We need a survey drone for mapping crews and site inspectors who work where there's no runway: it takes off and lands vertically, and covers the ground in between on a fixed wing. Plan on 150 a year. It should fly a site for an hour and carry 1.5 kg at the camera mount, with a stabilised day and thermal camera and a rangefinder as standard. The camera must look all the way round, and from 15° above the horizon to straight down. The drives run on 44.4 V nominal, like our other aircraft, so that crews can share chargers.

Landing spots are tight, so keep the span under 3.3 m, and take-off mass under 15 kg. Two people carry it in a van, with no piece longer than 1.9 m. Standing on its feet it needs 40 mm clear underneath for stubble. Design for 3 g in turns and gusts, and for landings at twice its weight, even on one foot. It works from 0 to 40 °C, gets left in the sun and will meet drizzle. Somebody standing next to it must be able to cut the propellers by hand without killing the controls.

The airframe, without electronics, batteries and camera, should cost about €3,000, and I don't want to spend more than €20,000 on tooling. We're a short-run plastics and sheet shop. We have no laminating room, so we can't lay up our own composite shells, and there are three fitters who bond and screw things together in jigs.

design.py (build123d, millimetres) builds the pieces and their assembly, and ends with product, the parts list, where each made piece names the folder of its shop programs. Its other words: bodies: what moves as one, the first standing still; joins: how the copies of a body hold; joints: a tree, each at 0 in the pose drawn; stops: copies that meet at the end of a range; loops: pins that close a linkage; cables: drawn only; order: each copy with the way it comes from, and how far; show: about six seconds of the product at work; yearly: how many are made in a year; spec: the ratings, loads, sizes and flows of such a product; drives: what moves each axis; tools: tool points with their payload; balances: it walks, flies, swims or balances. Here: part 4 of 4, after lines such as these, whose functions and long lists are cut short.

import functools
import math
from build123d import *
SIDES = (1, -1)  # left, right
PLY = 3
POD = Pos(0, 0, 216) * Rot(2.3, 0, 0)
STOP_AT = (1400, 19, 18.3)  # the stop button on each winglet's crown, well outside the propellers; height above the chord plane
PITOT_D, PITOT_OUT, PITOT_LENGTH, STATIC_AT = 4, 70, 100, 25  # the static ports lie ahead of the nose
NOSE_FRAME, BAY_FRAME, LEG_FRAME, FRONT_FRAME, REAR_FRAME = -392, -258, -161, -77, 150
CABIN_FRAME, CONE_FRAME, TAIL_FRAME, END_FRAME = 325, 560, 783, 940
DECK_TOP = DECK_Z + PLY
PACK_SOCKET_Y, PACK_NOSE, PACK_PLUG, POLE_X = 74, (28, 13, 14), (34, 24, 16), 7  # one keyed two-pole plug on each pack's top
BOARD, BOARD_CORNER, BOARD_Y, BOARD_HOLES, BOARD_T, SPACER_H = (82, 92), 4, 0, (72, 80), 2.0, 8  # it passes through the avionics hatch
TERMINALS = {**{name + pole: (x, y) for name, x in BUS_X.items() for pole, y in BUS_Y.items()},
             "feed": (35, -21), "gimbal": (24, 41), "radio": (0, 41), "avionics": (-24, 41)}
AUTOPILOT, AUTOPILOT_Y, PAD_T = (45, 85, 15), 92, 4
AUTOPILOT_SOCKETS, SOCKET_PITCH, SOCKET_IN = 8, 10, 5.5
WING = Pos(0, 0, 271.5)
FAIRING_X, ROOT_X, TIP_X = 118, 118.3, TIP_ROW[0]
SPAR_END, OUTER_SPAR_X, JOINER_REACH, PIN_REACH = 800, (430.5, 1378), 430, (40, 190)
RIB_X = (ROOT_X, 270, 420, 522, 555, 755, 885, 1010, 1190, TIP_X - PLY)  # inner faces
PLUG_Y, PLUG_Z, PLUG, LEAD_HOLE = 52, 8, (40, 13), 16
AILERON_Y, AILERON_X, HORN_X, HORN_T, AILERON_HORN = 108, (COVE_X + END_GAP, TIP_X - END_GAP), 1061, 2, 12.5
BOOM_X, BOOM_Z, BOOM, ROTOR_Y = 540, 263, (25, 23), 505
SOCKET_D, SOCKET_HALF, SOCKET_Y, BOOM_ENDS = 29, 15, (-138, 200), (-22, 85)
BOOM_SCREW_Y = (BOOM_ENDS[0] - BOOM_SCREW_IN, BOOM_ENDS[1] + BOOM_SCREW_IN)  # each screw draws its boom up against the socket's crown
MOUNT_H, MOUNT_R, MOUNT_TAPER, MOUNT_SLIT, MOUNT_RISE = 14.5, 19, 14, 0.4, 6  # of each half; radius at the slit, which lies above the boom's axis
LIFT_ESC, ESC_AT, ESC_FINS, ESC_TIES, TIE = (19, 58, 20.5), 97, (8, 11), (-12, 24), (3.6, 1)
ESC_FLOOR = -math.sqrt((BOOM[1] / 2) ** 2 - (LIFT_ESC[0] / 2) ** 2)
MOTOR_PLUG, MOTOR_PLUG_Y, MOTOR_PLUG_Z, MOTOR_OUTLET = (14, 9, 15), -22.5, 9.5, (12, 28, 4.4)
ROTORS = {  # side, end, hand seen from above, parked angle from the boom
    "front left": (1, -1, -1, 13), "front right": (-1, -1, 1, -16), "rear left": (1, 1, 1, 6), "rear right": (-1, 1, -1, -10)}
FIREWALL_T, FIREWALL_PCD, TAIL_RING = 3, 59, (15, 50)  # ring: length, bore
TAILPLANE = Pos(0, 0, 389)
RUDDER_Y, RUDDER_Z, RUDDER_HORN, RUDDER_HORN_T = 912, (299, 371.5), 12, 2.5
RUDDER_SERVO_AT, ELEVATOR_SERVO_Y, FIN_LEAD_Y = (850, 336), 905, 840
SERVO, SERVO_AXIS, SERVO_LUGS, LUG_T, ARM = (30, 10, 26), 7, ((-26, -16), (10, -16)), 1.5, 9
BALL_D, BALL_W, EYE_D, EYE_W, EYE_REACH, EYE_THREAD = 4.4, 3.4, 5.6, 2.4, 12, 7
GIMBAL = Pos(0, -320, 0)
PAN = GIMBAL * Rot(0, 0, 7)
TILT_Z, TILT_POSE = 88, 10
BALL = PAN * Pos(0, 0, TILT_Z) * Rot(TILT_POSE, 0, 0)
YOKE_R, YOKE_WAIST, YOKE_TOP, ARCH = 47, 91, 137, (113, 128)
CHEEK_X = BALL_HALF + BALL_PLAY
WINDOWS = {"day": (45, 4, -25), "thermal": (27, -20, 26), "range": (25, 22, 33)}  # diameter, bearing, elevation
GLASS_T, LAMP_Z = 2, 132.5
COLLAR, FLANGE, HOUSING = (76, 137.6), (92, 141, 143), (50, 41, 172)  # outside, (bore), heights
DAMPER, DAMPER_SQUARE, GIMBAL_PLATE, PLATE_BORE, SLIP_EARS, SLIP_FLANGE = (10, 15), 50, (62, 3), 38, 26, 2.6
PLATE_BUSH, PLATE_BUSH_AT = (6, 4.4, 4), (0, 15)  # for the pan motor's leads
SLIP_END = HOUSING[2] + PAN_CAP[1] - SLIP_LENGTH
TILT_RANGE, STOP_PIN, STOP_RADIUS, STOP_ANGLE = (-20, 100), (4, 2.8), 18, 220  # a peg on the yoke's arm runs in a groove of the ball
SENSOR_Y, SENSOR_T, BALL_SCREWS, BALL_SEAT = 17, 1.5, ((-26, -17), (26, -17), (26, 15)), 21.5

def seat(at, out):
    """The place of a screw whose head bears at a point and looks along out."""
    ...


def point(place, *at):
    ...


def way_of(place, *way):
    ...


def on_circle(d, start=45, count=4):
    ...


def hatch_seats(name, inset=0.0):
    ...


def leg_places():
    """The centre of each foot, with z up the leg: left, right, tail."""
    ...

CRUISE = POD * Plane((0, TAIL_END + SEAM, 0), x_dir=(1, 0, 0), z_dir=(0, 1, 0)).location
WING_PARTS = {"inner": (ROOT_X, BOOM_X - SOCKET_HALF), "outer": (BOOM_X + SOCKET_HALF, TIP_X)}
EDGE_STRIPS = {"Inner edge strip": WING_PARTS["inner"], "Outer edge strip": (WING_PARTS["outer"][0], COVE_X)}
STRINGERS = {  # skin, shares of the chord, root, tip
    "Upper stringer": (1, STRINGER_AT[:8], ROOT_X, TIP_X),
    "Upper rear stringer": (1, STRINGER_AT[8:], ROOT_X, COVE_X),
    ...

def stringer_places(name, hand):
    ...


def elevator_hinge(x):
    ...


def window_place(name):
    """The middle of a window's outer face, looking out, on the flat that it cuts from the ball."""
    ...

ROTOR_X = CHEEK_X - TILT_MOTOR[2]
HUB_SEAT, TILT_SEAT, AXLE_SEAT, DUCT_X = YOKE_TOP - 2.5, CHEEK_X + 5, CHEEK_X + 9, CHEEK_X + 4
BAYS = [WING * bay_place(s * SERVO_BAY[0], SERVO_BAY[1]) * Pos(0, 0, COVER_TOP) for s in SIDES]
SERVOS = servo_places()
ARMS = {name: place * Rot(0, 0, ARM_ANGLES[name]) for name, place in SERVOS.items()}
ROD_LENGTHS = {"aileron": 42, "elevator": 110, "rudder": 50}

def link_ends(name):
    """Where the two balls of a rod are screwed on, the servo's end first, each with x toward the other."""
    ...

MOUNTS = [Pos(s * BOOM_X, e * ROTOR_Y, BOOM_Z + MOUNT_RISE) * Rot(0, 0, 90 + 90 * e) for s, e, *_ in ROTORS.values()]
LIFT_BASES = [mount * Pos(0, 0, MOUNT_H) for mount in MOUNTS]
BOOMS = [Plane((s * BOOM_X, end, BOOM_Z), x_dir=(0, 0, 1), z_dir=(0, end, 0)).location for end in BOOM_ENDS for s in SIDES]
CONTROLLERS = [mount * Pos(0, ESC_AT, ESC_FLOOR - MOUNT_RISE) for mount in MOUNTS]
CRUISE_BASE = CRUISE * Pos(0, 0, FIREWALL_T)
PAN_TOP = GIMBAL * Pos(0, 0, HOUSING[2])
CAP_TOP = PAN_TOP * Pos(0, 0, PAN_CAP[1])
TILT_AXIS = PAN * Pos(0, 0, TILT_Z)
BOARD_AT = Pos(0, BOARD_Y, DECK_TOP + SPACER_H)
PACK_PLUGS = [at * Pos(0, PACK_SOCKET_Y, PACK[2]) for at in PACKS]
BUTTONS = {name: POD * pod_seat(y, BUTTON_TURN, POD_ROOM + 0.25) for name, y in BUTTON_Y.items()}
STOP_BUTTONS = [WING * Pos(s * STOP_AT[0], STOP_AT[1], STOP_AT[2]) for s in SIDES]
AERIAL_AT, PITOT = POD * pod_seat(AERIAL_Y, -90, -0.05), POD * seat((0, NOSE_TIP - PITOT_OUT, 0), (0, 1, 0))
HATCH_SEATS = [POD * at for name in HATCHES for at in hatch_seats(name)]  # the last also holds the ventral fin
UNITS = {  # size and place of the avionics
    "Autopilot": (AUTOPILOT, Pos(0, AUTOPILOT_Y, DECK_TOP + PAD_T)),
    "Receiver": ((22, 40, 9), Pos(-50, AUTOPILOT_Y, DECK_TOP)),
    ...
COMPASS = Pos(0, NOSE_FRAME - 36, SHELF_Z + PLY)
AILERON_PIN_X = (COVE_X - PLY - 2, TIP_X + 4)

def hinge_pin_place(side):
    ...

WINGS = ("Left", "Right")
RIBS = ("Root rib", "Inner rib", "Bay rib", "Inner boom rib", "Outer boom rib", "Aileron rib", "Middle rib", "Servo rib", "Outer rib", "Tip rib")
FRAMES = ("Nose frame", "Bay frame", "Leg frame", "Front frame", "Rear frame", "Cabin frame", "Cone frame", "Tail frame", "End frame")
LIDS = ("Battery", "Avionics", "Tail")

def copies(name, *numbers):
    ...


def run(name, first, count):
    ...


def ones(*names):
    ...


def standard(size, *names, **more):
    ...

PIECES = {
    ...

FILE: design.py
    **standard("TAPPING 2.2x6.5", "Cover screw", "Fin cover screw"), **standard("TAPPING 2.2x9.5", "Arm screw", "Ball screw"),
    **standard("ISO4032 M2", "Servo nut", "Tray nut", "Horn nut"), **standard("ISO4032 M3", "Damper nut"), **standard("ISO7040 M5", "Propeller nut"),
    **standard("ISO7040 M8", "Pusher nut"), **standard("ISO7089 M8", "Pusher washer"), **standard("ISO7089 M5", "Propeller washer"),
    **standard("ROD M5x20", "Leg stud"), **{f"{name.title()} rod": {"bought": f"ROD M2x{length}"} for name, length in ROD_LENGTHS.items()},
}

PROPELLERS = ("Clockwise propeller-1", "Anticlockwise propeller-1", "Anticlockwise propeller-2", "Clockwise propeller-2")
RODS = ("Aileron rod-1", "Aileron rod-2", "Elevator rod-1", "Rudder rod-1")
FLAPS = {
    "left aileron": ones("Left inner aileron", "Left outer aileron") + ["Aileron horn-1", "Link screw-2", *run("Flap dowel", 1, 2)],
    "right aileron": ones("Right inner aileron", "Right outer aileron") + ["Aileron horn-2", "Link screw-4", *run("Flap dowel", 3, 2)],
    "elevator": copies("Elevator half", 1, 2) + ["Elevator horn-1", "Link screw-6", *run("Flap dowel", 5, 2)],
    "rudder": ones("Rudder", "Horn screw", "Horn nut"),
}
BODIES = {
    "airframe": ["Lower shell-1"],
    **{f"{name} rotor": [f"Lift rotor-{k}", PROPELLERS[k - 1], f"Propeller washer-{k}", f"Propeller nut-{k}"] for k, name in enumerate(ROTORS, 1)},
    "pusher": ones("Cruise rotor", "Pusher propeller", "Pusher washer", "Pusher nut"),
    **{name: [*FLAPS[name], f"Link ball-{2 * k}"] for k, name in enumerate(FLAPS, 1)},
    **{f"{name} arm": [f"Servo arm-{k}", f"Link ball-{2 * k - 1}", f"Link screw-{2 * k - 1}"] for k, name in enumerate(FLAPS, 1)},
    **{f"{name} rod": [RODS[k - 1], *run("Link eye", 2 * k - 1, 2)] for k, name in enumerate(FLAPS, 1)},
    "yoke": ones("Yoke", "Yoke arm", "Pan hub", "Pan rotor", "Pan bearing inner", "Slip ring rotor", "Status lamp", "Tilt axle", "Axle screw", "Tilt bearing inner", "Tilt stator")
    + run("Hub screw", 1, 4) + run("Arm screw", 1, 4) + run("Tilt stator screw", 1, 4),
    "ball": ones("Ball housing", "Ball cover", "Tilt rotor", "Tilt bearing outer", "Sensor plate", "Day camera", "Thermal camera", "Rangefinder", "Inertial sensor",
                 "Day window", "Thermal window", "Range window") + run("Tilt rotor screw", 1, 4) + run("Ball screw", 1, 3) + run("Sensor screw", 1, 6),
}


def joined(how, first, *others):
    return [[first, other, how] for other in others]


def wing_stringers(k, *names):
    """The copies of these stringers in wing k."""
    return [copy for name in names for count in [len(STRINGERS[name][1])] for copy in run(name, (k - 1) * count + 1, count)]


def inserts(lid):
    """The numbers of a hatch's inserts and screws."""
    counts = [len(hatch_seats(name.lower())) for name in LIDS[:LIDS.index(lid) + 1]]
    return range(sum(counts[:-1]) + 1, sum(counts) + 1)


def wing_joins(k, wing):
    mine = lambda *names: [f"{name}-{k}" for name in names]
    upper, inner, outer, socket, winglet, fairing = ones(*(f"{wing} {name}" for name in ("upper skin", "inner skin", "outer skin", "boom socket", "winglet", "fairing")))
    tapes, kinds = ones(*(f"{wing} {part} tape" for part in WING_PARTS)), list(STRINGERS)
    return [
        *joined("glue", upper, *mine(*RIBS, "Aileron web", *EDGE_STRIPS), inner, outer, socket, *tapes, *wing_stringers(k, *kinds[:2])),
        *joined("glue", inner, *mine(*RIBS[:4], "Inner edge strip"), tapes[0], *wing_stringers(k, kinds[2])),
        *joined("glue", outer, *mine(*RIBS[4:], "Aileron web", "Bay surround", "Outer edge strip"), tapes[1], *wing_stringers(k, *kinds[3:])),
        *joined("glue", f"Hinge lug-{k}", f"Aileron web-{k}"),
        *joined("glue", f"Inner spar-{k}", *mine(*RIBS[:6], "Outer spar"), socket),
        *joined("glue", f"Outer spar-{k}", *mine(*RIBS[6:]), winglet),
        *joined("glue", f"Rear spar-{k}", *mine(*RIBS[:4], "Incidence pin")),
        *joined("glue", socket, *mine("Inner boom rib", "Outer boom rib")), *joined("press", socket, *copies("Boom insert", k, k + 2)),
        *joined("glue", f"Root rib-{k}", *mine("Wing latch", "Wing plug")),
        *joined("glue", f"Tip rib-{k}", winglet), *joined("glue", f"Aileron pin-{k}", f"Aileron rib-{k}", winglet),
        *joined("glue", winglet, f"Stop button-{k}"),
        *(join for rib in (f"Aileron horn-{k}", *run("Flap dowel", 2 * k - 1, 2)) for join in joined("glue", rib, *ones(f"{wing} inner aileron", f"{wing} outer aileron"))),
        *joined("glue", fairing, *ones("Upper shell", "Main sleeve", "Rear sleeve"), f"Wing socket-{k}"),
        *joined("glue", f"Side rib-{k}", *ones("Front frame", "Rear frame", "Main sleeve", "Rear sleeve")),
        *joined("glue", f"{wing} tailplane-1", *ones("Tail spar", "Elevator pin", f"{wing} tail tip")),
        *joined("glue", f"Elevator half-{k}", "Elevator horn-1", *run("Flap dowel", 5, 2)), *joined("glue", "Battery tray-1", *copies("Pack stop", k, k + 2)),
        *joined("tie", f"Strap-{k}", "Battery-1", "Battery-2"), *joined("glue", f"Strap-{k}", "Battery tray-1"), *joined("press", f"Battery-{k}", f"Battery plug-{k}"),
        *joined("glue", f"{wing} seam strip-1", *ones("Lower shell", "Upper shell")),
    ]


def boom_joins(k, boom):
    return [
        *joined("glue", boom, f"Boom end-{k}", f"Boom plug-{k}"), *joined("glue", f"Boom end-{k}", f"Boom key-{k}"),
        *joined("clamp", f"Boom end-{k}", f"Wide mount-{k}", f"Narrow mount-{k}"), *joined("press", f"Lift controller-{k}", f"Motor plug-{k}"),
        *(join for tie in run("Controller tie", 2 * k - 1, 2) for join in joined("tie", tie, boom, f"Lift controller-{k}")),
    ]


LEGS, BOOM_TUBES = ("Main leg-1", "Main leg-2", "Tail leg-1"), copies("Front boom", 1, 2) + copies("Rear boom", 1, 2)
# "glue" under the avionics is double-sided foam tape, which peels off
# "press" is a knurled heat-set insert, a plug with sprung contacts or a silicone bush drawn as squeezed, except at the bearings
# The hook-and-loop straps are bonded under the tray before the shells close; the order lists them where they are tied
# Screws in metal threads have medium threadlocker, and the bearings' seats retaining compound; neither is listed
# The hatch, ventral and latch screws come out in service and lie on or beside polycarbonate: they have a dry nylon patch instead
JOINS = [
    *joined("glue", "Lower shell-1", *ones(*FRAMES, "Upper shell", "Nose cone", "Tail ring", "Tail lip", "Air scoop", "Aerial")),
    *joined("glue", "Upper shell-1", *ones(FRAMES[0], *FRAMES[3:], "Nose cone", "Tail ring", "Battery lip", "Avionics lip", "Fin", "Safety button")),
    *([f"{lid} lip-1", f"{lid} gasket-1", "glue"] for lid in LIDS[:2]),
    *joined("glue", "Gimbal floor-1", *ones(*FRAMES[:2]), *run("Damper nut", 1, 4)), *joined("glue", "Battery tray-1", *ones(*FRAMES[:4])),
    *joined("glue", "Centre tray-1", *ones(*FRAMES[3:5], "Autopilot pad", "Receiver", "Power module", "Main switch", "Servo regulator")),
    *joined("glue", "Autopilot pad-1", "Autopilot-1"),
    *joined("glue", "Rear tray-1", *ones(*FRAMES[4:6], "Cruise controller", "Radio")), *joined("glue", "Compass shelf-1", *ones("Nose frame", "Compass")),
    *joined("glue", "Tail tray-1", *ones(*FRAMES[7:], "Fin post"), *copies("Tray nut", 1, 2)), *joined("glue", "Fin-1", *ones("Fin post", "Rudder pin")),
    *joined("glue", "Nose frame-1", *ones("Gimbal controller", "Airspeed sensor")), *joined("glue", "Nose cone-1", "Pitot tube-1"),
    *joined("glue", "Left tailplane-1", "Right tailplane-1"),
    *(join for k, leg in enumerate(LEGS, 1) for join in joined("glue", leg, f"Leg stud-{k}", f"Foot-{k}")),
    *joined("glue", "Leg bridge-1", "Leg frame-1", *copies("Leg socket", 1, 2)), *joined("glue", "Tail frame-1", "Leg socket-3"),
    *(join for k, name in enumerate(RODS, 1) for join in joined("glue", name, *run("Link eye", 2 * k - 1, 2))),  # locked once their length is set
    *(join for lid in LIDS for join in joined("press", f"{lid} lip-1", *copies("Hatch insert", *inserts(lid)))),
    *joined("press", "Tail ring-1", *run("Ring insert", 1, 4)), *joined("press", "Fin-1", *run("Fin insert", 1, 4)),
    *(join for k, wing in enumerate(WINGS, 1) for join in wing_joins(k, wing)),
    *(join for k, boom in enumerate(BOOM_TUBES, 1) for join in boom_joins(k, boom)),
    *joined("glue", "Pan housing-1", "Pan bearing outer-1"), *joined("press", "Pan hub-1", "Pan bearing inner-1"), *joined("glue", "Pan hub-1", "Slip ring rotor-1"),
    *joined("press", "Pan cap-1", "Plate bush-1"),
    *joined("press", "Tilt axle-1", "Tilt bearing inner-1"), *joined("glue", "Yoke-1", "Status lamp-1"), *joined("glue", "Sensor plate-1", "Inertial sensor-1"),
    *joined("glue", "Ball housing-1", *ones("Day window", "Thermal window", "Range window", "Tilt bearing outer")),
]


def xyz(vector):
    return [round(v, 5) for v in Vector(vector)]


def hinge(name, on, moves, place, travel=None):
    """A hinge about the z of a place."""
    return {"name": name, "type": "hinge", "on": on, "moves": moves, "at": xyz(place.position), "axis": xyz(way_of(place, 0, 0, 1)), **({"range": travel} if travel else {})}


FLAP_HINGES = {
    **{f"{wing.lower()} aileron": (hinge_pin_place(s) * Pos(0, 0, HORN_X - AILERON_PIN_X[0]), 20) for wing, s in zip(WINGS, SIDES)},
    "elevator": (TAILPLANE * seat(elevator_hinge(0), (1, 0, 0)), 20), "rudder": (Pos(0, RUDDER_Y, sum(RUDDER_Z) / 2), 25),
}
JOINTS = [
    *(hinge(f"lift {name}", "airframe", f"{name} rotor", base * Pos(0, 0, 8)) for name, base in zip(ROTORS, LIFT_BASES)),
    hinge("cruise", "airframe", "pusher", CRUISE_BASE * Pos(0, 0, 20)),
    *(hinge(name, "airframe", name, place, [-throw, throw]) for name, (place, throw) in FLAP_HINGES.items()),
    # The arms follow their flaps through 35 degrees each way at most, of a servo's 60; they and the links are listed without stops
    *(hinge(f"{name} servo", "airframe", f"{name} arm", SERVOS[name] * Pos(0, 0, -6)) for name in FLAPS),
    *(hinge(f"{name} link", f"{name} arm", f"{name} rod", link_ends(name)[0] * Pos(0, 0, BALL_W / 2)) for name in FLAPS),
    hinge("pan", "airframe", "yoke", GIMBAL * Pos(0, 0, FLANGE[1] + 3)),
    hinge("tilt", "yoke", "ball", TILT_AXIS * Plane.YZ.location, [end - TILT_POSE for end in TILT_RANGE]),
]
STOPS = [{"joint": "tilt", "at": end - TILT_POSE, "between": ones("Ball housing", "Yoke arm")} for end in TILT_RANGE]
LOOPS = [{"between": [f"{name} rod", name], "type": "ball", "at": xyz(point(link_ends(name)[1], 0, 0, BALL_W / 2)), "axis": xyz(way_of(ARMS[name], 0, 0, 1))} for name in FLAPS]
# Hover asks 32 N and 0.67 N m of each lift motor; with the full 1.5 kg on the gimbal floor, 35 N and 0.74 N m of the front pair.
# The peak gives 52 N, 1.6 times the weight in all. They are rated for three minutes.
# A servo gives 0.3 N m, 0.7 at its peak, and 400 degrees a second; its arm and the horn gear that down by 1.3 to 1.4.
DRIVES = [
    *({"joint": f"lift {name}", "by": [f"Lift stator-{k}", f"Lift rotor-{k}"], "rated": 0.8, "peak": 1.1, "speed": 51000} for k, name in enumerate(ROTORS, 1)),
    {"joint": "cruise", "by": ones("Cruise stator", "Cruise rotor"), "rated": 0.8, "peak": 1.5, "speed": 48000},
    *({"joint": name, "by": [f"Servo-{k}", f"Servo arm-{k}"], "rated": 0.37, "peak": 0.87, "speed": 280} for k, name in enumerate(FLAPS, 1)),
    {"joint": "pan", "by": ones("Pan stator", "Pan rotor"), "rated": 0.08, "peak": 0.2, "speed": 120},
    {"joint": "tilt", "by": ones("Tilt stator", "Tilt rotor"), "rated": 0.05, "peak": 0.1, "speed": 120},
]

ABOVE, BELOW, AHEAD, AFT, LEFT, RIGHT = (0, 0, 1), (0, 0, -1), (0, -1, 0), (0, 1, 0), (1, 0, 0), (-1, 0, 0)


def put(what, way=None, travel=40):
    step = {"put": [what] if isinstance(what, str) else list(what)}
    return {**step, "from": xyz(way), "travel": travel} if way else step


def aside(name, steps, way, travel):
    """Built on the bench first, then put on as one."""
    return [{"group": name, "steps": steps}, put(f"@{name}", way, travel)]


def link_steps(k, name, way, travel):
    """The rod with its two ball links."""
    along = way_of(link_ends(name)[0], 1, 0, 0)
    ends = [put([f"Link eye-{end}", f"Link ball-{end}"], along * sign, 20) for end, sign in ((2 * k - 1, -1), (2 * k, 1))]
    return aside(f"{name} rod", [put(RODS[k - 1]), *ends], way, travel)


def servo_steps(k, inward):
    """An aileron's servo onto its cover."""
    return [put([f"Servo-{k}", f"Servo arm-{k}"], inward, 30), put(run("Servo screw", 2 * k - 1, 2), -inward, 15), put(run("Servo nut", 2 * k - 1, 2), inward, 20)]


def boom_steps(k):
    """A boom with its controller and its motor."""
    top, bottom = ("Wide mount", "Narrow mount") if k % 2 else ("Narrow mount", "Wide mount")
    out = Vector(AHEAD if k < 3 else AFT)
    return aside(f"boom {k}", [
        put(BOOM_TUBES[k - 1]), put(f"Boom plug-{k}", -out, 50), *aside(f"boom end {k}", [put(f"Boom end-{k}"), put(f"Boom key-{k}", BELOW, 15)], out, 40),
        put(f"Lift controller-{k}", ABOVE, 30), {"put": run("Controller tie", 2 * k - 1, 2), "in_place": "tied"},
        put(f"{top}-{k}", ABOVE), put(f"{bottom}-{k}", BELOW), put(run("Clamp screw", 2 * k - 1, 2), BELOW if k % 2 else ABOVE, 25),
        put([f"Lift stator-{k}", f"Lift rotor-{k}"], ABOVE), put(run("Lift motor screw", 4 * k - 3, 4), BELOW, 50), put(f"Motor plug-{k}", ABOVE, 20)], out, 130)


def flap_steps(k, horn, inner, outer, out):
    """Two halves onto the dowels of their horn."""
    return [put(horn), put(run("Flap dowel", 2 * k - 1, 2), out, 20), put(inner, -Vector(out), 20), put(outer, out, 20)]


def wing_steps(k, wing, side):
    out, inward, name = Vector(side, 0, 0), Vector(-side, 0, 0), f"{wing.lower()} aileron"
    into = way_of(BAYS[k - 1], 0, 0, 1)
    root = [put(f"Root rib-{k}"), put([f"Wing latch-{k}", f"Wing plug-{k}"], out)]
    aileron = flap_steps(k, f"Aileron horn-{k}", f"{wing} inner aileron-1", f"{wing} outer aileron-1", out)
    servo = [put(f"Servo cover-{k}"), *servo_steps(k, into), *link_steps(k, name, BELOW, 30), put(f"Link screw-{2 * k - 1}", RIGHT, 10)]
    return [
        put(f"Inner spar-{k}"), put(f"{wing} boom socket-1", out, 290), put(copies("Boom insert", k, k + 2), ABOVE, 20),
        *(put(f"{RIBS[r]}-{k}", inward, RIB_X[r] - 100) for r in (3, 2, 1)), *aside(f"{wing} root", root, inward, 40),
        *(put(f"{RIBS[r]}-{k}", out, SPAR_END + 10 - RIB_X[r]) for r in (4, 5)), put(f"Outer spar-{k}", out, 380),
        *(put(f"{RIBS[r]}-{k}", out, TIP_X + 30 - RIB_X[r]) for r in (6, 7, 8, 9)),
        put(f"Rear spar-{k}", inward, 420), put(f"Incidence pin-{k}", inward, 90),
        *aside(f"{wing} web", [put(f"Aileron web-{k}"), put(f"Hinge lug-{k}", AHEAD, 25)], AFT, 110),
        *(put(copy, way_of(at, -1, 0, 0), 20) for kind in STRINGERS for copy, at in zip(wing_stringers(k, kind), stringer_places(kind, side))),
        put(f"{wing} inner skin-1", BELOW), *aside(f"{wing} outer skin", [put(f"{wing} outer skin-1"), put(f"Bay surround-{k}", ABOVE)], BELOW, 40),
        put([*(f"{strip}-{k}" for strip in EDGE_STRIPS), *(f"{wing} {part} tape-1" for part in WING_PARTS)], ABOVE), put(f"{wing} upper skin-1", ABOVE),
        *aside(name, aileron, AFT, 90), put(f"Aileron pin-{k}", way_of(hinge_pin_place(side), 0, 0, 1), 620), put(f"{wing} winglet-1", out), put(f"Stop button-{k}", ABOVE, 20),
        *aside(f"{wing} servo", servo, -into, 30), put(run("Cover screw", 4 * k - 3, 4), -into, 20), put(f"Link screw-{2 * k}", RIGHT, 10),
        *boom_steps(k), *boom_steps(k + 2), put(copies("Boom screw", k, k + 2), BELOW, 50),
    ]


def leg_steps(k, down):
    return aside(f"leg {k}", [put(LEGS[k - 1]), put(f"Leg stud-{k}", -down, 20), put(f"Foot-{k}", down, 20)], down, 50)


def lid_steps(lid, name):
    """The inserts of a hatch's lip, or its screws, each along its own axis."""
    return [put(f"{name}-{k}", way_of(HATCH_SEATS[k - 1], 0, 0, 1), 15) for k in inserts(lid)]


def lip_steps(lid, way):
    return aside(f"{lid} lip", [put(f"{lid} lip-1"), *lid_steps(lid, "Hatch insert")], way, 120)


POD_UP, POD_AFT, TILT_LEFT, BALL_AFT = way_of(POD, 0, 0, 1), way_of(POD, 0, 1, 0), way_of(PAN, 1, 0, 0), way_of(BALL, 0, 1, 0)
TAIL_BAY = [
    put("Tail tray-1"), put("Tail frame-1", AHEAD), put("End frame-1", AFT), put("Leg socket-3", AHEAD), put(run("Tail socket screw", 1, 4), AFT, 20),
    put(copies("Tray nut", 1, 2), ABOVE, 10), put(["Servo-3", "Servo arm-3"], BELOW, 30), put(copies("Tray screw", 1, 2), BELOW, 20),
    *link_steps(3, "elevator", ABOVE, 40), put("Link screw-5", LEFT, 10),
]
SKELETON = [
    put("Battery tray-1"), put(run("Pack stop", 1, 4), ABOVE), put(ones("Bay frame", "Leg frame"), BELOW, 60), put("Gimbal floor-1", AHEAD, 140),
    put(run("Damper", 1, 4), ABOVE, 50), put(run("Damper nut", 1, 4), BELOW, 20), put("Gimbal plate-1", ABOVE, 50), put(run("Damper screw", 1, 4), ABOVE, 50),
    put("Nose frame-1", AHEAD), put("Front frame-1", AFT),
    put(["Centre tray-1", *copies("Side rib", 1, 2)], AFT), put("Rear frame-1", AFT), put("Rear tray-1", AFT), put("Cabin frame-1", AFT),
    put("Leg bridge-1", BELOW, 50), put(copies("Leg socket", 1, 2), BELOW, 50), put(run("Socket screw", 1, 8), AHEAD, 20),
    put(run("Spacer", 1, 4), ABOVE), put(run("Spacer screw", 1, 4), BELOW, 20), put("Power board-1", ABOVE, 130), put(run("Board screw", 1, 4), ABOVE, 20),
    put("Autopilot pad-1", ABOVE), put(ones("Autopilot", "Receiver", "Power module", "Main switch", "Servo regulator", "Cruise controller", "Radio"), ABOVE, 130),
    put("Compass shelf-1", AHEAD), put("Compass-1", ABOVE), put(ones("Gimbal controller", "Airspeed sensor"), AFT, 20),
    put("Left seam strip-1", LEFT), put("Cone frame-1", RIGHT, 130), *aside("tail bay", TAIL_BAY, RIGHT, 130), put("Right seam strip-1", RIGHT),
]
RUDDER_SERVO = [
    put(copies("Servo", 4) + copies("Servo arm", 4)), *link_steps(4, "rudder", ABOVE, 30), put("Link screw-7", ABOVE, 10),
    put("Fin cover-1", LEFT, 30), put(copies("Servo screw", 5, 6), LEFT, 15), put(copies("Servo nut", 5, 6), RIGHT, 20),
]
FIN = [
    put("Fin-1"), put(run("Fin insert", 1, 4), ABOVE, 15), put("Rudder-1", AFT, 70), put("Rudder pin-1", ABOVE, 95),
    *aside("rudder servo", RUDDER_SERVO, LEFT, 30),
    put(copies("Fin cover screw", 1, 2), LEFT, 15), put("Horn screw-1", ABOVE, 12), put("Horn nut-1", BELOW, 10),
]
TAIL = [
    put("Tail spar-1"), put("Left tailplane-1", LEFT, 400), put("Right tailplane-1", RIGHT, 400),
    *aside("elevator", flap_steps(3, "Elevator horn-1", "Elevator half-2", "Elevator half-1", LEFT), AFT, 60),
    put("Elevator pin-1", LEFT, 780), put("Left tail tip-1", LEFT), put("Right tail tip-1", RIGHT),
]
SENSOR_PACK = [put("Sensor plate-1"), put(ones("Day camera", "Thermal camera", "Rangefinder"), -BALL_AFT), put([*run("Sensor screw", 1, 6), "Inertial sensor-1"], BALL_AFT, 15)]
BALL_STEPS = [
    put("Ball housing-1"), *(put(f"{name.title()} window-1", way_of(BALL * window_place(name), 0, 0, 1), 15) for name in WINDOWS),
    put(ones("Tilt stator", "Tilt rotor"), TILT_LEFT, 30), put(run("Tilt rotor screw", 1, 4), -TILT_LEFT, 60), put(ones("Tilt bearing outer", "Tilt bearing inner"), -TILT_LEFT, 15),
    *aside("sensors", SENSOR_PACK, BALL_AFT, 50),
]
TURRET = [
    put("Pan housing-1"), put(ones("Pan bearing outer", "Pan bearing inner"), BELOW, 20), put("Pan hub-1", BELOW, 30), put(ones("Pan stator", "Pan rotor"), ABOVE, 30),
    put("Pan cap-1", ABOVE, 20), put([*run("Housing screw", 1, 4), *run("Pan stator screw", 1, 4), "Plate bush-1"], ABOVE, 20),
    put(ones("Slip ring", "Slip ring rotor"), ABOVE), put(run("Slip ring screw", 1, 2), ABOVE, 20),
    put("Yoke-1", BELOW, 20), put("Status lamp-1", way_of(PAN, 0, -1, 0), 15), put(run("Hub screw", 1, 4), BELOW),
    *aside("ball", BALL_STEPS, BELOW, 100), put(run("Tilt stator screw", 1, 4), TILT_LEFT, 25),
    *aside("yoke arm", [put("Yoke arm-1"), put("Tilt axle-1", TILT_LEFT, 20), put("Axle screw-1", -TILT_LEFT, 20)], -TILT_LEFT, 30), put(run("Arm screw", 1, 4), -TILT_LEFT, 25),
    put("Ball cover-1", way_of(BALL, 0, 1, -0.45), 50), put(run("Ball screw", 1, 3), BALL_AFT, 30),  # last, when the leads have been plugged in
]
UPPER_SHELL = [
    put("Upper shell-1"), *lip_steps("Battery", -POD_UP), *lip_steps("Avionics", -POD_UP),
    *(put(f"{name.title()} button-1", way_of(at, 0, 0, -1), 20) for name, at in BUTTONS.items()),
]
ORDER = [
    put("Lower shell-1"), *lip_steps("Tail", POD_UP), put("Air scoop-1", -POD_UP), put("Aerial-1", way_of(AERIAL_AT, 0, 0, 1), 20),
    *aside("skeleton", SKELETON, POD_UP, 120),
    *aside("nose", [put("Nose cone-1"), put("Pitot tube-1", POD_AFT, 130)], POD_UP, 60),
    *aside("tail ring", [put("Tail ring-1"), put(run("Ring insert", 1, 4), POD_AFT, 15)], POD_UP, 80),
    *aside("upper shell", UPPER_SHELL, POD_UP, 190),
    put("Main sleeve-1", LEFT, 250), put("Rear sleeve-1", LEFT, 250), put("Left fairing-1", LEFT, 50), put("Right fairing-1", RIGHT, 50),
    put("Wing socket-1", LEFT, 25), put("Wing socket-2", RIGHT, 25),
    *(step for k, at in enumerate(leg_places(), 1) for step in leg_steps(k, way_of(at, 0, 0, -1))),
    *aside("gimbal", TURRET, BELOW, 50), put(run("Turret screw", 1, 4), ABOVE, 160),
    put("Fin post-1", ABOVE, 40), *aside("fin", FIN, ABOVE, 120), *aside("tailplane", TAIL, ABOVE, 30),
    put(run("Tailplane screw", 1, 4), ABOVE, 25), put("Link screw-6", LEFT, 20),
    *aside("cruise drive", [put("Firewall-1"), put(ones("Cruise stator", "Cruise rotor"), POD_AFT), put(run("Cruise motor screw", 1, 4), -POD_AFT, 20)], POD_AFT, 30),
    put(run("Firewall screw", 1, 4), POD_AFT, 60),
    put("Joiner-1", LEFT, 560),
    *(step for k, (wing, s) in enumerate(zip(WINGS, SIDES), 1) for step in aside(f"{wing} wing", wing_steps(k, wing, s), (s, 0, 0), 330)),
    put(copies("Latch screw", 1, 2), ABOVE, 30), put("Battery-1", ABOVE, 150), put("Battery-2", ABOVE, 150), {"put": copies("Strap", 1, 2), "in_place": "tied"},
    put(copies("Battery plug", 1, 2), ABOVE, 60), put(ones("Battery gasket", "Avionics gasket"), POD_UP, 20),
    *(step for lid in LIDS[:2] for step in (put(f"{lid} hatch-1", POD_UP, 30), *lid_steps(lid, "Hatch screw"))),
    put("Tail hatch-1", -POD_UP, 30), lid_steps("Tail", "Hatch screw")[0], put("Ventral fin-1", BELOW, 240), put("Ventral screw-1", way_of(HATCH_SEATS[-1], 0, 0, 1), 15),
    put(PROPELLERS, ABOVE, 30), put(run("Propeller washer", 1, 4), ABOVE, 20), put(run("Propeller nut", 1, 4), ABOVE, 20),
    put("Pusher propeller-1", POD_AFT), put("Pusher washer-1", POD_AFT, 20), put("Pusher nut-1", POD_AFT, 20),
]


def cable(d, cores, *points, bodies=()):
    """One core for each colour, bundled along points of the airframe, or of the bodies named for its last points."""
    points = [Vector(p) for p in points]
    ways = [(b - a).normalized() for a, b in zip([points[0], *points], [*points[1:], points[-1]])]
    on = ["airframe"] * (len(points) - len(bodies)) + list(bodies)
    sides = [Vector(1, 0, 0) if abs(ways[0].X) < 0.7 else Vector(0, 1, 0)]
    for way in ways:
        sides.append((sides[-1] - way * way.dot(sides[-1])).normalized())
    lay = on_circle(1.03 * d / math.sin(math.pi / len(cores)) if len(cores) > 1 else 0, 0, len(cores))
    return [{"d": d, "finish": f"{colour} rubber", "through": [[body, xyz(p + side * u + way.cross(side) * v), xyz(way)]
                                                              for body, p, way, side in zip(on, points, ways, sides[1:])]}
            for colour, (u, v) in zip(cores, lay)]


def on_unit(name, *points):
    """Points about the middle of a unit's underside."""
    return [point(UNITS[name][1], *p) for p in points]


def from_board(name, *heights):
    return [point(BOARD_AT, *TERMINALS[name], BOARD_T + h) for h in heights]

def to_autopilot(side, socket):
    """Down into one of the sockets of a row, counted from the front."""
    y = SOCKET_PITCH * (socket - (AUTOPILOT_SOCKETS - 1) / 2)
    return [point(UNITS["Autopilot"][1], side * (AUTOPILOT[0] / 2 - SOCKET_IN), y, AUTOPILOT[2] + h) for h in (10, -3.5)]


def from_autopilot(side, socket):
    return to_autopilot(side, socket)[::-1]


def to_gimbal_controller(side, socket):
    return [point(UNITS["Gimbal controller"][1], side * (20 - SOCKET_IN), SOCKET_PITCH * (socket - 1), 9 + h) for h in (9, -3.5)]


def boom_cables(k, beside):
    """Past the post of a boom's plug to the controller; beside: the side that the leads keep."""
    screw, out = Vector(BOOMS[k].position.X, BOOM_SCREW_Y[k // 2], BOOM_Z), way_of(BOOMS[k], 0, 0, 1)
    end = point(CONTROLLERS[k], 0, LIFT_ESC[1] / 2, -ESC_FLOOR)
    return [screw + Vector(beside, 0, 0) + out * along for along in (-6, 6)] + [end + Vector(beside * 0.6, 0, 0) - out * along for along in (150, 0)]


def motor_cables(k):
    """Three leads side by side, from the controller's plug to the motor."""
    plug, top = ESC_AT + MOTOR_PLUG_Y - MOTOR_PLUG[1] / 2, ESC_FLOOR - MOUNT_RISE + MOTOR_PLUG_Z + MOTOR_PLUG[2]
    way = ((plug, top - 1.8), (plug - 12, top - 1.4), (MOTOR_OUTLET[1] + 10, MOUNT_H + 1.9), (MOTOR_OUTLET[1], MOUNT_H + 2.3))
    return [lead for x in (-3.1, 0, 3.1) for lead in cable(3, MINUS, *(point(MOUNTS[k], x, y, z) for y, z in way))]


def wing_cables(k, s):
    """From the fuselage to the wing's socket, and from its plug to the controllers, the servo and the stop button."""
    wing, z = ("left", "right")[k], WING.position.Z + PLUG_Z
    at = lambda *points: [(s * x, y, height) for x, y, height in points]
    through_side = lambda y, up: at((60, y - 5, z + up - 11), (80, y, z + up - 0.5), (FAIRING_X - 12, y, z + up))
    along_wing = lambda y: at((ROOT_X + 12, y, z), (RIB_X[1], y, z + 1), (RIB_X[2], y, z), (RIB_X[3] - 4, y, z - 1))
    servo = SERVOS[f"{wing} aileron"]
    run_out = at((ROOT_X + 12, 35, z), (RIB_X[1], 30, z + 1), (BOOM_X, 28, z + 3), (RIB_X[5], 28, z - 1), (RIB_X[7], 28, z - 2))
    duct = lambda x, down: at(*((BOOM_X + x, y, BOOM_Z - down) for y in (18, BOOM_ENDS[0])))
    across = [] if s > 0 else [(68, 56, 250), (46, 66, 262), (0, 68, 264), (-46, 66, 262)]  # the main switch lies on the left
    return [
        *cable(4.6, PLUS, *from_board(f"{wing}+", 7, 24), *at((34, -8, 244), (44, 26, 252)), *through_side(PLUG_Y - 2.8, -2.5)),
        *cable(4.6, MINUS, *from_board(f"{wing}-", 7, 28), *at((33, -20, 252), (35, 26, 255)), *through_side(PLUG_Y + 2.8, -2.5)),
        *cable(1.1, SIGNAL + DATA, *from_autopilot(s, 0), *at((30, 58, 250)), *through_side(PLUG_Y, 3.5)),
        *cable(1, PLUS + MINUS, *on_unit("Main switch", (10, 24 - 8 * k, 16), (10, 26 - 8 * k, 30)), *across,
               *at((70, 60, 270), (82, 59, z + 1), (FAIRING_X - 12, PLUG_Y + 4, z + 2.8))),
        *cable(1, PLUS + MINUS, *at((ROOT_X + 12, 38, z + 3), (RIB_X[1], 37, z + 4), (BOOM_X, 37, z + 4), (RIB_X[5], 38, z), (RIB_X[7], 40, z), (HORN_X + 15, 40, z + 1),
                                    (RIB_X[8], 36, z - 1.5), (TIP_X, 30, z - 3), (STOP_AT[0] - 14, 24, z - 10)),
               *(point(STOP_BUTTONS[k], 0, 0, -h) for h in (19, 14))),
        *cable(3.4, PLUS + MINUS, *along_wing(PLUG_Y - 7), *at((BOOM_X - 4, 42, BOOM_Z + 11), (BOOM_X - 1, 31, BOOM_Z - 1)), *duct(-1.6, 4.5), *boom_cables(k, -6.8 * s)),
        *cable(1, SIGNAL, *along_wing(PLUG_Y - 1), *at((BOOM_X + 1, 49, BOOM_Z + 12), (BOOM_X + 4.5, 33, BOOM_Z - 2)), *duct(3.8, 4.5), *boom_cables(k, 6.8 * s)),
        *cable(3.4, PLUS + MINUS, *along_wing(PLUG_Y + 11), *at((BOOM_X - 5, 64, BOOM_Z + 11), (BOOM_X - 3, 74, BOOM_Z + 2), (BOOM_X - 4, 88, BOOM_Z)),
               *boom_cables(k + 2, -6.8 * s)),
        *cable(1, SIGNAL, *along_wing(PLUG_Y + 5), *at((BOOM_X + 1, 58, BOOM_Z + 12), (BOOM_X + 5, 74, BOOM_Z + 2)), *boom_cables(k + 2, 6.8 * s)),
        *motor_cables(k), *motor_cables(k + 2),
        *cable(1.2, SIGNAL, *run_out, point(servo, -33, -3, -16 + 5 * s), point(servo, SERVO_AXIS - SERVO[0], -2, -16)),
    ]


def to_tail(x, z):
    """Through the windows of the frames, from the avionics bay to the tail frame."""
    return [(x, REAR_FRAME, z - 6), (x, CABIN_FRAME, z - 4), (x, CONE_FRAME, z), (x, TAIL_FRAME - 20, z), (x, TAIL_FRAME + 20, z)]


def to_nose(side, z):
    """Forward beside the batteries."""
    way = ((20, 30, 8), (58, 16, 8), (72, -34, 14), (63, FRONT_FRAME, 14), (70, -110, 10), (70, -312, 0), (60, -350, 2))
    return [(side * x, y, z + up) for x, y, up in way]


def down_the_yoke(y):
    """From the slip ring through the hub, along the groove and down the cheek."""
    groove = YOKE_TOP - 2
    places = ((0, SLIP_END), (0, groove + 4), (1, groove + 0.4), (5, groove), (DUCT_X - 3.2, groove + 0.3), (DUCT_X + 0.3, groove - 3.4), (DUCT_X, TILT_Z + 5))
    return [point(PAN, x, y, z) for x, z in places]


def in_ball(*points):
    return [point(BALL, *p) for p in points]


PLUS, MINUS, DATA, SIGNAL, PHASES = ("red",), ("black",), ("white", "green"), ("white", "red", "black"), ("black", "yellow", "blue")
ETHERNET = DATA + ("white", "orange")
TO_TILT, TO_SENSORS = PHASES + SIGNAL, 2 * (PLUS + MINUS) + DATA
POLES = [point(at, x, PACK_PLUG[1] / 2, PACK_PLUG[2] / 2) for at in PACK_PLUGS for x in (POLE_X, -POLE_X)]  # plus and minus of each pack
TO_CRUISE = [*((-8, y, 246) for y in range(14, 135, 15)), (-10, 150, 243), (-13, 167, 236), (-17, 184, 226), (-21, 200, 217), (-22, 215, 215)]
TWISTED_PAIR = [[Vector(at) + Vector(x, 0, z) for k, at in enumerate(TO_CRUISE) for x, z in on_circle(5.6, 90 * k + start, 1)] for start in (0, 180)]
# Rails
#   44.4 V: two packs in series, a keyed plug each, to the fused current sensor. 8 AWG to the board, 10 AWG to each wing and the cruise controller, 14 AWG in the booms.
#     Through the main switch to the board's bus and the five propeller drives: 52 A in hover, 165 A with all at their peak on full packs.
#     Either stop button opens the main switch, over two pins of its wing's plug; so do the autopilot and the radio's kill switch. It closes only with the safety button held.
#     Autopilot, servos and gimbal stay live then, so that the aircraft can glide down.
#     From the sensor's two fused taps, live while the packs are plugged in: the board's regulators (2 A) and the servo regulator (1 A).
#   From the board, a 5 A regulator each: 12 V 3 A for gimbal controller and cameras, 12 V 0.5 A for the radio, 5 V 1.5 A for autopilot and sensors.
#   6 V 10 A, from the servo regulator by two leads to the autopilot's servo rail: four servos, 5.6 A at stall.
# Drives and sensors
#   Lift motors: a 60 A controller each, in the boom beside the motor, which plugs into it. Their signals and the aileron servo's pass the wing plug.
#   Cruise motor: the 115 A controller on the rear tray, fed by a twisted pair; three leads through the tail cone and the firewall.
#   Elevator and rudder servos, receiver, radio, compass, airspeed sensor, current sensor, main switch, safety button: a socket each on the autopilot.
#   Pan motor and encoder: the gimbal controller. Through the slip ring: tilt motor and encoder (six wires), inertial sensor (four), cameras' supply (two) and lamp (two).
#   Video: the day camera encodes both pictures; Ethernet (four wires) runs through the slip ring to the radio, and a coaxial lead from there to the aerial.
#   Airspeed: a hose each from the probe's tip and its static ports.
CABLES = [
    *cable(6, PLUS, POLES[0], (39, -102, 282), (46, -78, 266), *on_unit("Power module", (5, -9, 40), (5, -9, 14))),
    *cable(6, MINUS, POLES[1], (18, -103, 286), (0, -93, 288), (-18, -103, 286), POLES[2]),
    *cable(6, MINUS, POLES[3], (-35, -99, 280), (-4, -80, 264), (38, -62, 246), *on_unit("Power module", (-5, -9, 32), (-5, -9, 14))),
    *cable(6, PLUS, *on_unit("Power module", (5, 15, 7)), *on_unit("Main switch", (5, -30, 7))),
    *cable(6, PLUS, *on_unit("Main switch", (-5, -20, 16), (-10, -21, 30)), (28, -8, 226), *from_board("supply+", 19, 7)),
    *cable(6, MINUS, *on_unit("Power module", (-5, 0, 14), (-11, 0, 28)), (28, -46, 226), *from_board("supply-", 19, 7)),
    *cable(1.6, PLUS + MINUS, *on_unit("Power module", (-6, 10, 14), (-9, 12, 27)), *from_board("feed", 19, 10)),
    *cable(1.6, PLUS + MINUS, *on_unit("Power module", (-11, -10, 5)), (30, -57, 197), (-40, -56, 197), *on_unit("Servo regulator", (0, -36, 5), (0, -22.5, 5))),
    *(lead for k, s in enumerate(SIDES) for lead in wing_cables(k, s)),
    *cable(4.6, PLUS, *from_board("cruise+", 7, 22), (-5.6, -4, 244), *TWISTED_PAIR[0]),
    *cable(4.6, MINUS, *from_board("cruise-", 7, 26), (-10.6, -14, 247), *TWISTED_PAIR[1]),
    *cable(3.6, PHASES, (-22, 295, 217), (-22, 305, 220), *to_tail(-24, 246)[1:], (-4, END_FRAME, 240), point(CRUISE, 0, 20, -12), point(CRUISE, 0, 20, FIREWALL_T + 1.5)),
    *cable(1, SIGNAL, *from_autopilot(-1, 7), (-24, REAR_FRAME, 224), (-34, 200, 216), (-34, 215, 215)),
    *cable(1.2, SIGNAL, *from_autopilot(1, 7), *to_tail(22, 248), (-4, 850, 254), (-12, 872, 263), point(SERVOS["elevator"], SERVO_AXIS - SERVO[0], -1, -13)),
    *cable(1.2, SIGNAL, *from_autopilot(1, 6), *to_tail(26, 254), (4, FIN_LEAD_Y - 3, 260), (0, FIN_LEAD_Y, 276), (0, FIN_LEAD_Y, 292), (1, 848, 300), (2, 850, 307)),
    *cable(1.4, SIGNAL, *from_board("avionics", 7, 18), (-27, 56, 228), *to_autopilot(-1, 1)),
    *(lead for socket, x in ((2, 6), (5, -4))
      for lead in cable(1.6, PLUS + MINUS, *on_unit("Servo regulator", (x, 22.5, 5), (x, 36, 8)), (x - 42, 50 + 10 * socket, 228), *to_autopilot(-1, socket))),
    *cable(1.6, PLUS + MINUS, *from_board("radio", 7, 22), (8, 60, 234), (36, REAR_FRAME, 228), *on_unit("Radio", (8, -42, 8), (8, -27.5, 6))),
    *cable(1, SIGNAL, *from_autopilot(1, 5), (29, 122, 226), (30, REAR_FRAME, 223), *on_unit("Radio", (-6, -42, 8), (-6, -27.5, 6))),
    *cable(2.5, MINUS, *on_unit("Radio", (0, 27.5, 6), (-3, 37, 9)), (22, CABIN_FRAME + 2, 222), (6, 400, 226), point(AERIAL_AT, 0, 0, -20), point(AERIAL_AT, 0, 0, -8)),
    *cable(1, SIGNAL, *from_autopilot(-1, 4), (-34, 97, 222), (-50, 97, 212), (-50, 97, DECK_TOP + 9)),
    *cable(1.2, SIGNAL, *from_autopilot(-1, 6), (-26, 108, 238), *to_nose(-1, 234), (-8, NOSE_FRAME + 8, 226), point(COMPASS, 0, 25, 6)),
    *cable(1, SIGNAL, *(point(BUTTONS["safety"], 0, 0, -h) for h in (14, 19)), (77, -150, 232), (74, -110, 230), (62, FRONT_FRAME, 230), (72, -50, 232),
           (60, 60, 230), (30, 96, 228), *to_autopilot(1, 4)),
    *cable(1, SIGNAL, *on_unit("Main switch", (-4, 24, 16), (-6, 26, 28)), (30, 66, 228), *to_autopilot(1, 1)),
    *cable(1, SIGNAL, *on_unit("Power module", (6, 10, 14), (6, 13, 28)), (58, 30, 226), (32, 76, 228), *to_autopilot(1, 2)),
    *cable(1.6, PLUS + MINUS, *from_board("gimbal", 10, 20), (40, 30, 224), *to_nose(1, 212)[1:], *to_gimbal_controller(-1, 0)),
    *cable(1, SIGNAL, *from_autopilot(1, 3), (26, 78, 236), *to_nose(1, 220), *to_gimbal_controller(-1, 1)),
    *cable(1, ETHERNET, *on_unit("Radio", (1, -27.5, 6), (1, -42, 12)), (22, REAR_FRAME, 250), *to_nose(1, 228), (30, -362, 214), (4, -342, 190),
           *(point(CAP_TOP, 3, -2, z) for z in (11, SLIP_FLANGE))),
    *cable(1, SIGNAL, *from_autopilot(-1, 3), (-28, 78, 236), *to_nose(-1, 226), *on_unit("Airspeed sensor", (-6, 0, 20), (-6, 0, 10))),
    *(lead for s in SIDES for lead in cable(3.6, ("white",), point(PITOT, s * 2.1, 0, PITOT_LENGTH + 15), (s * 2.1, -420, 201), (s * 2.1, NOSE_FRAME, 202),
                                            (s * 2.1 - 6, s * 2 - 368, 204), (-34, s * 2 - 362, 219 + s * 3), (-42, -370, 222 + s * 4), (-42, NOSE_FRAME + PLY + 10, 222 + s * 4))),
    *cable(1.1, PHASES + SIGNAL, *to_gimbal_controller(1, 1)[::-1], (24, -356, 210), (16, -340, 192), (7, -316, 188), *(point(PAN_TOP, *PLATE_BUSH_AT, z) for z in (8, 0))),
    *cable(0.7, TO_TILT + TO_SENSORS + PLUS + MINUS, *to_gimbal_controller(1, 0)[::-1], (12, -362, 203), (-2, -340, 190),
           *(point(CAP_TOP, -2, 0, z) for z in (11, SLIP_FLANGE))),
    *cable(0.6, TO_TILT, *down_the_yoke(1.5), point(TILT_AXIS, CHEEK_X + 2, 1.5, 2.6), point(TILT_AXIS, CHEEK_X, 1.5, 2.6), bodies=["yoke"] * 9),
    *cable(0.6, PLUS + MINUS, *(point(PAN, x, y, z) for x, y, z in ((-2, 0, SLIP_END), (-1.8, -0.6, 138.5), (-0.4, -5, 135.3), (0, -33, 135.3), (0, -39.5, 134.6), (0, -42, LAMP_Z))),
           bodies=["yoke"] * 6),
    *cable(0.6, TO_SENSORS + ETHERNET, *down_the_yoke(-1.1), point(TILT_AXIS, CHEEK_X - 1, 0, 0),
           *in_ball((ROTOR_X - 3, 0, 0), (10, 6, 3), (9, SENSOR_Y + 1, 5), (5, 24, 3), (0, 21, 0)), bodies=["yoke"] * 8 + ["ball"] * 5),
    *(lead for x, end in ((5.5, (-3, 10, 9)), (11.5, (10, 10, -3)), (14, (14, 12, 17)))
      for lead in cable(0.7, SIGNAL, *in_ball((0, 20.5, -3), (x, 22.5, 3), (x, SENSOR_Y - 1, 5.5), end), bodies=["ball"] * 4)),
]


def turns(lift, cruise):
    """Each propeller in the sense in which it pulls; the pusher faces against its axis."""
    return {**{f"lift {name}": 360 * lift * rotor[2] for name, rotor in ROTORS.items()}, "cruise": -360 * cruise}


def flaps(roll, pitch, yaw):
    return {"left aileron": roll, "right aileron": roll, "elevator": pitch, "rudder": yaw}


product = {
    "name": "Fixed-wing VTOL survey drone",
    "yearly": 150,
    "pieces": PIECES,
    "bodies": BODIES,
    "joins": JOINS,
    "joints": JOINTS,
    "stops": STOPS,
    "loops": LOOPS,
    "drives": DRIVES,
    "tools": [{"on": "Gimbal floor-1", "at": [0, GIMBAL.position.Y, TILT_Z], "payload_kg": 1.5}],  # the mount's rating; the gimbal drawn is part of it
    "balances": True,  # it flies
    "cables": CABLES,
    "order": ORDER,
    "show": [
        {"move": {**turns(6, 0), "tilt": 80}, "seconds": 1.5, "steady": True},
        {"move": {**turns(12, 5), **flaps(0, 18, 0), "tilt": 30, "pan": 70}, "seconds": 1.5, "steady": True},
        {"move": {**turns(13, 10), **flaps(20, -10, 25), "pan": -70}, "seconds": 1.2, "steady": True},
        {"move": {**turns(13, 15), **flaps(-20, -18, -25), "tilt": -20, "pan": -20}, "seconds": 1.2, "steady": True},
        {"move": {**turns(18, 16), **flaps(0, 0, 0), "tilt": 0, "pan": 0}, "seconds": 1.3, "steady": True},
    ],
    "spec": {"grams": 12900, "volts": 44.4},
}
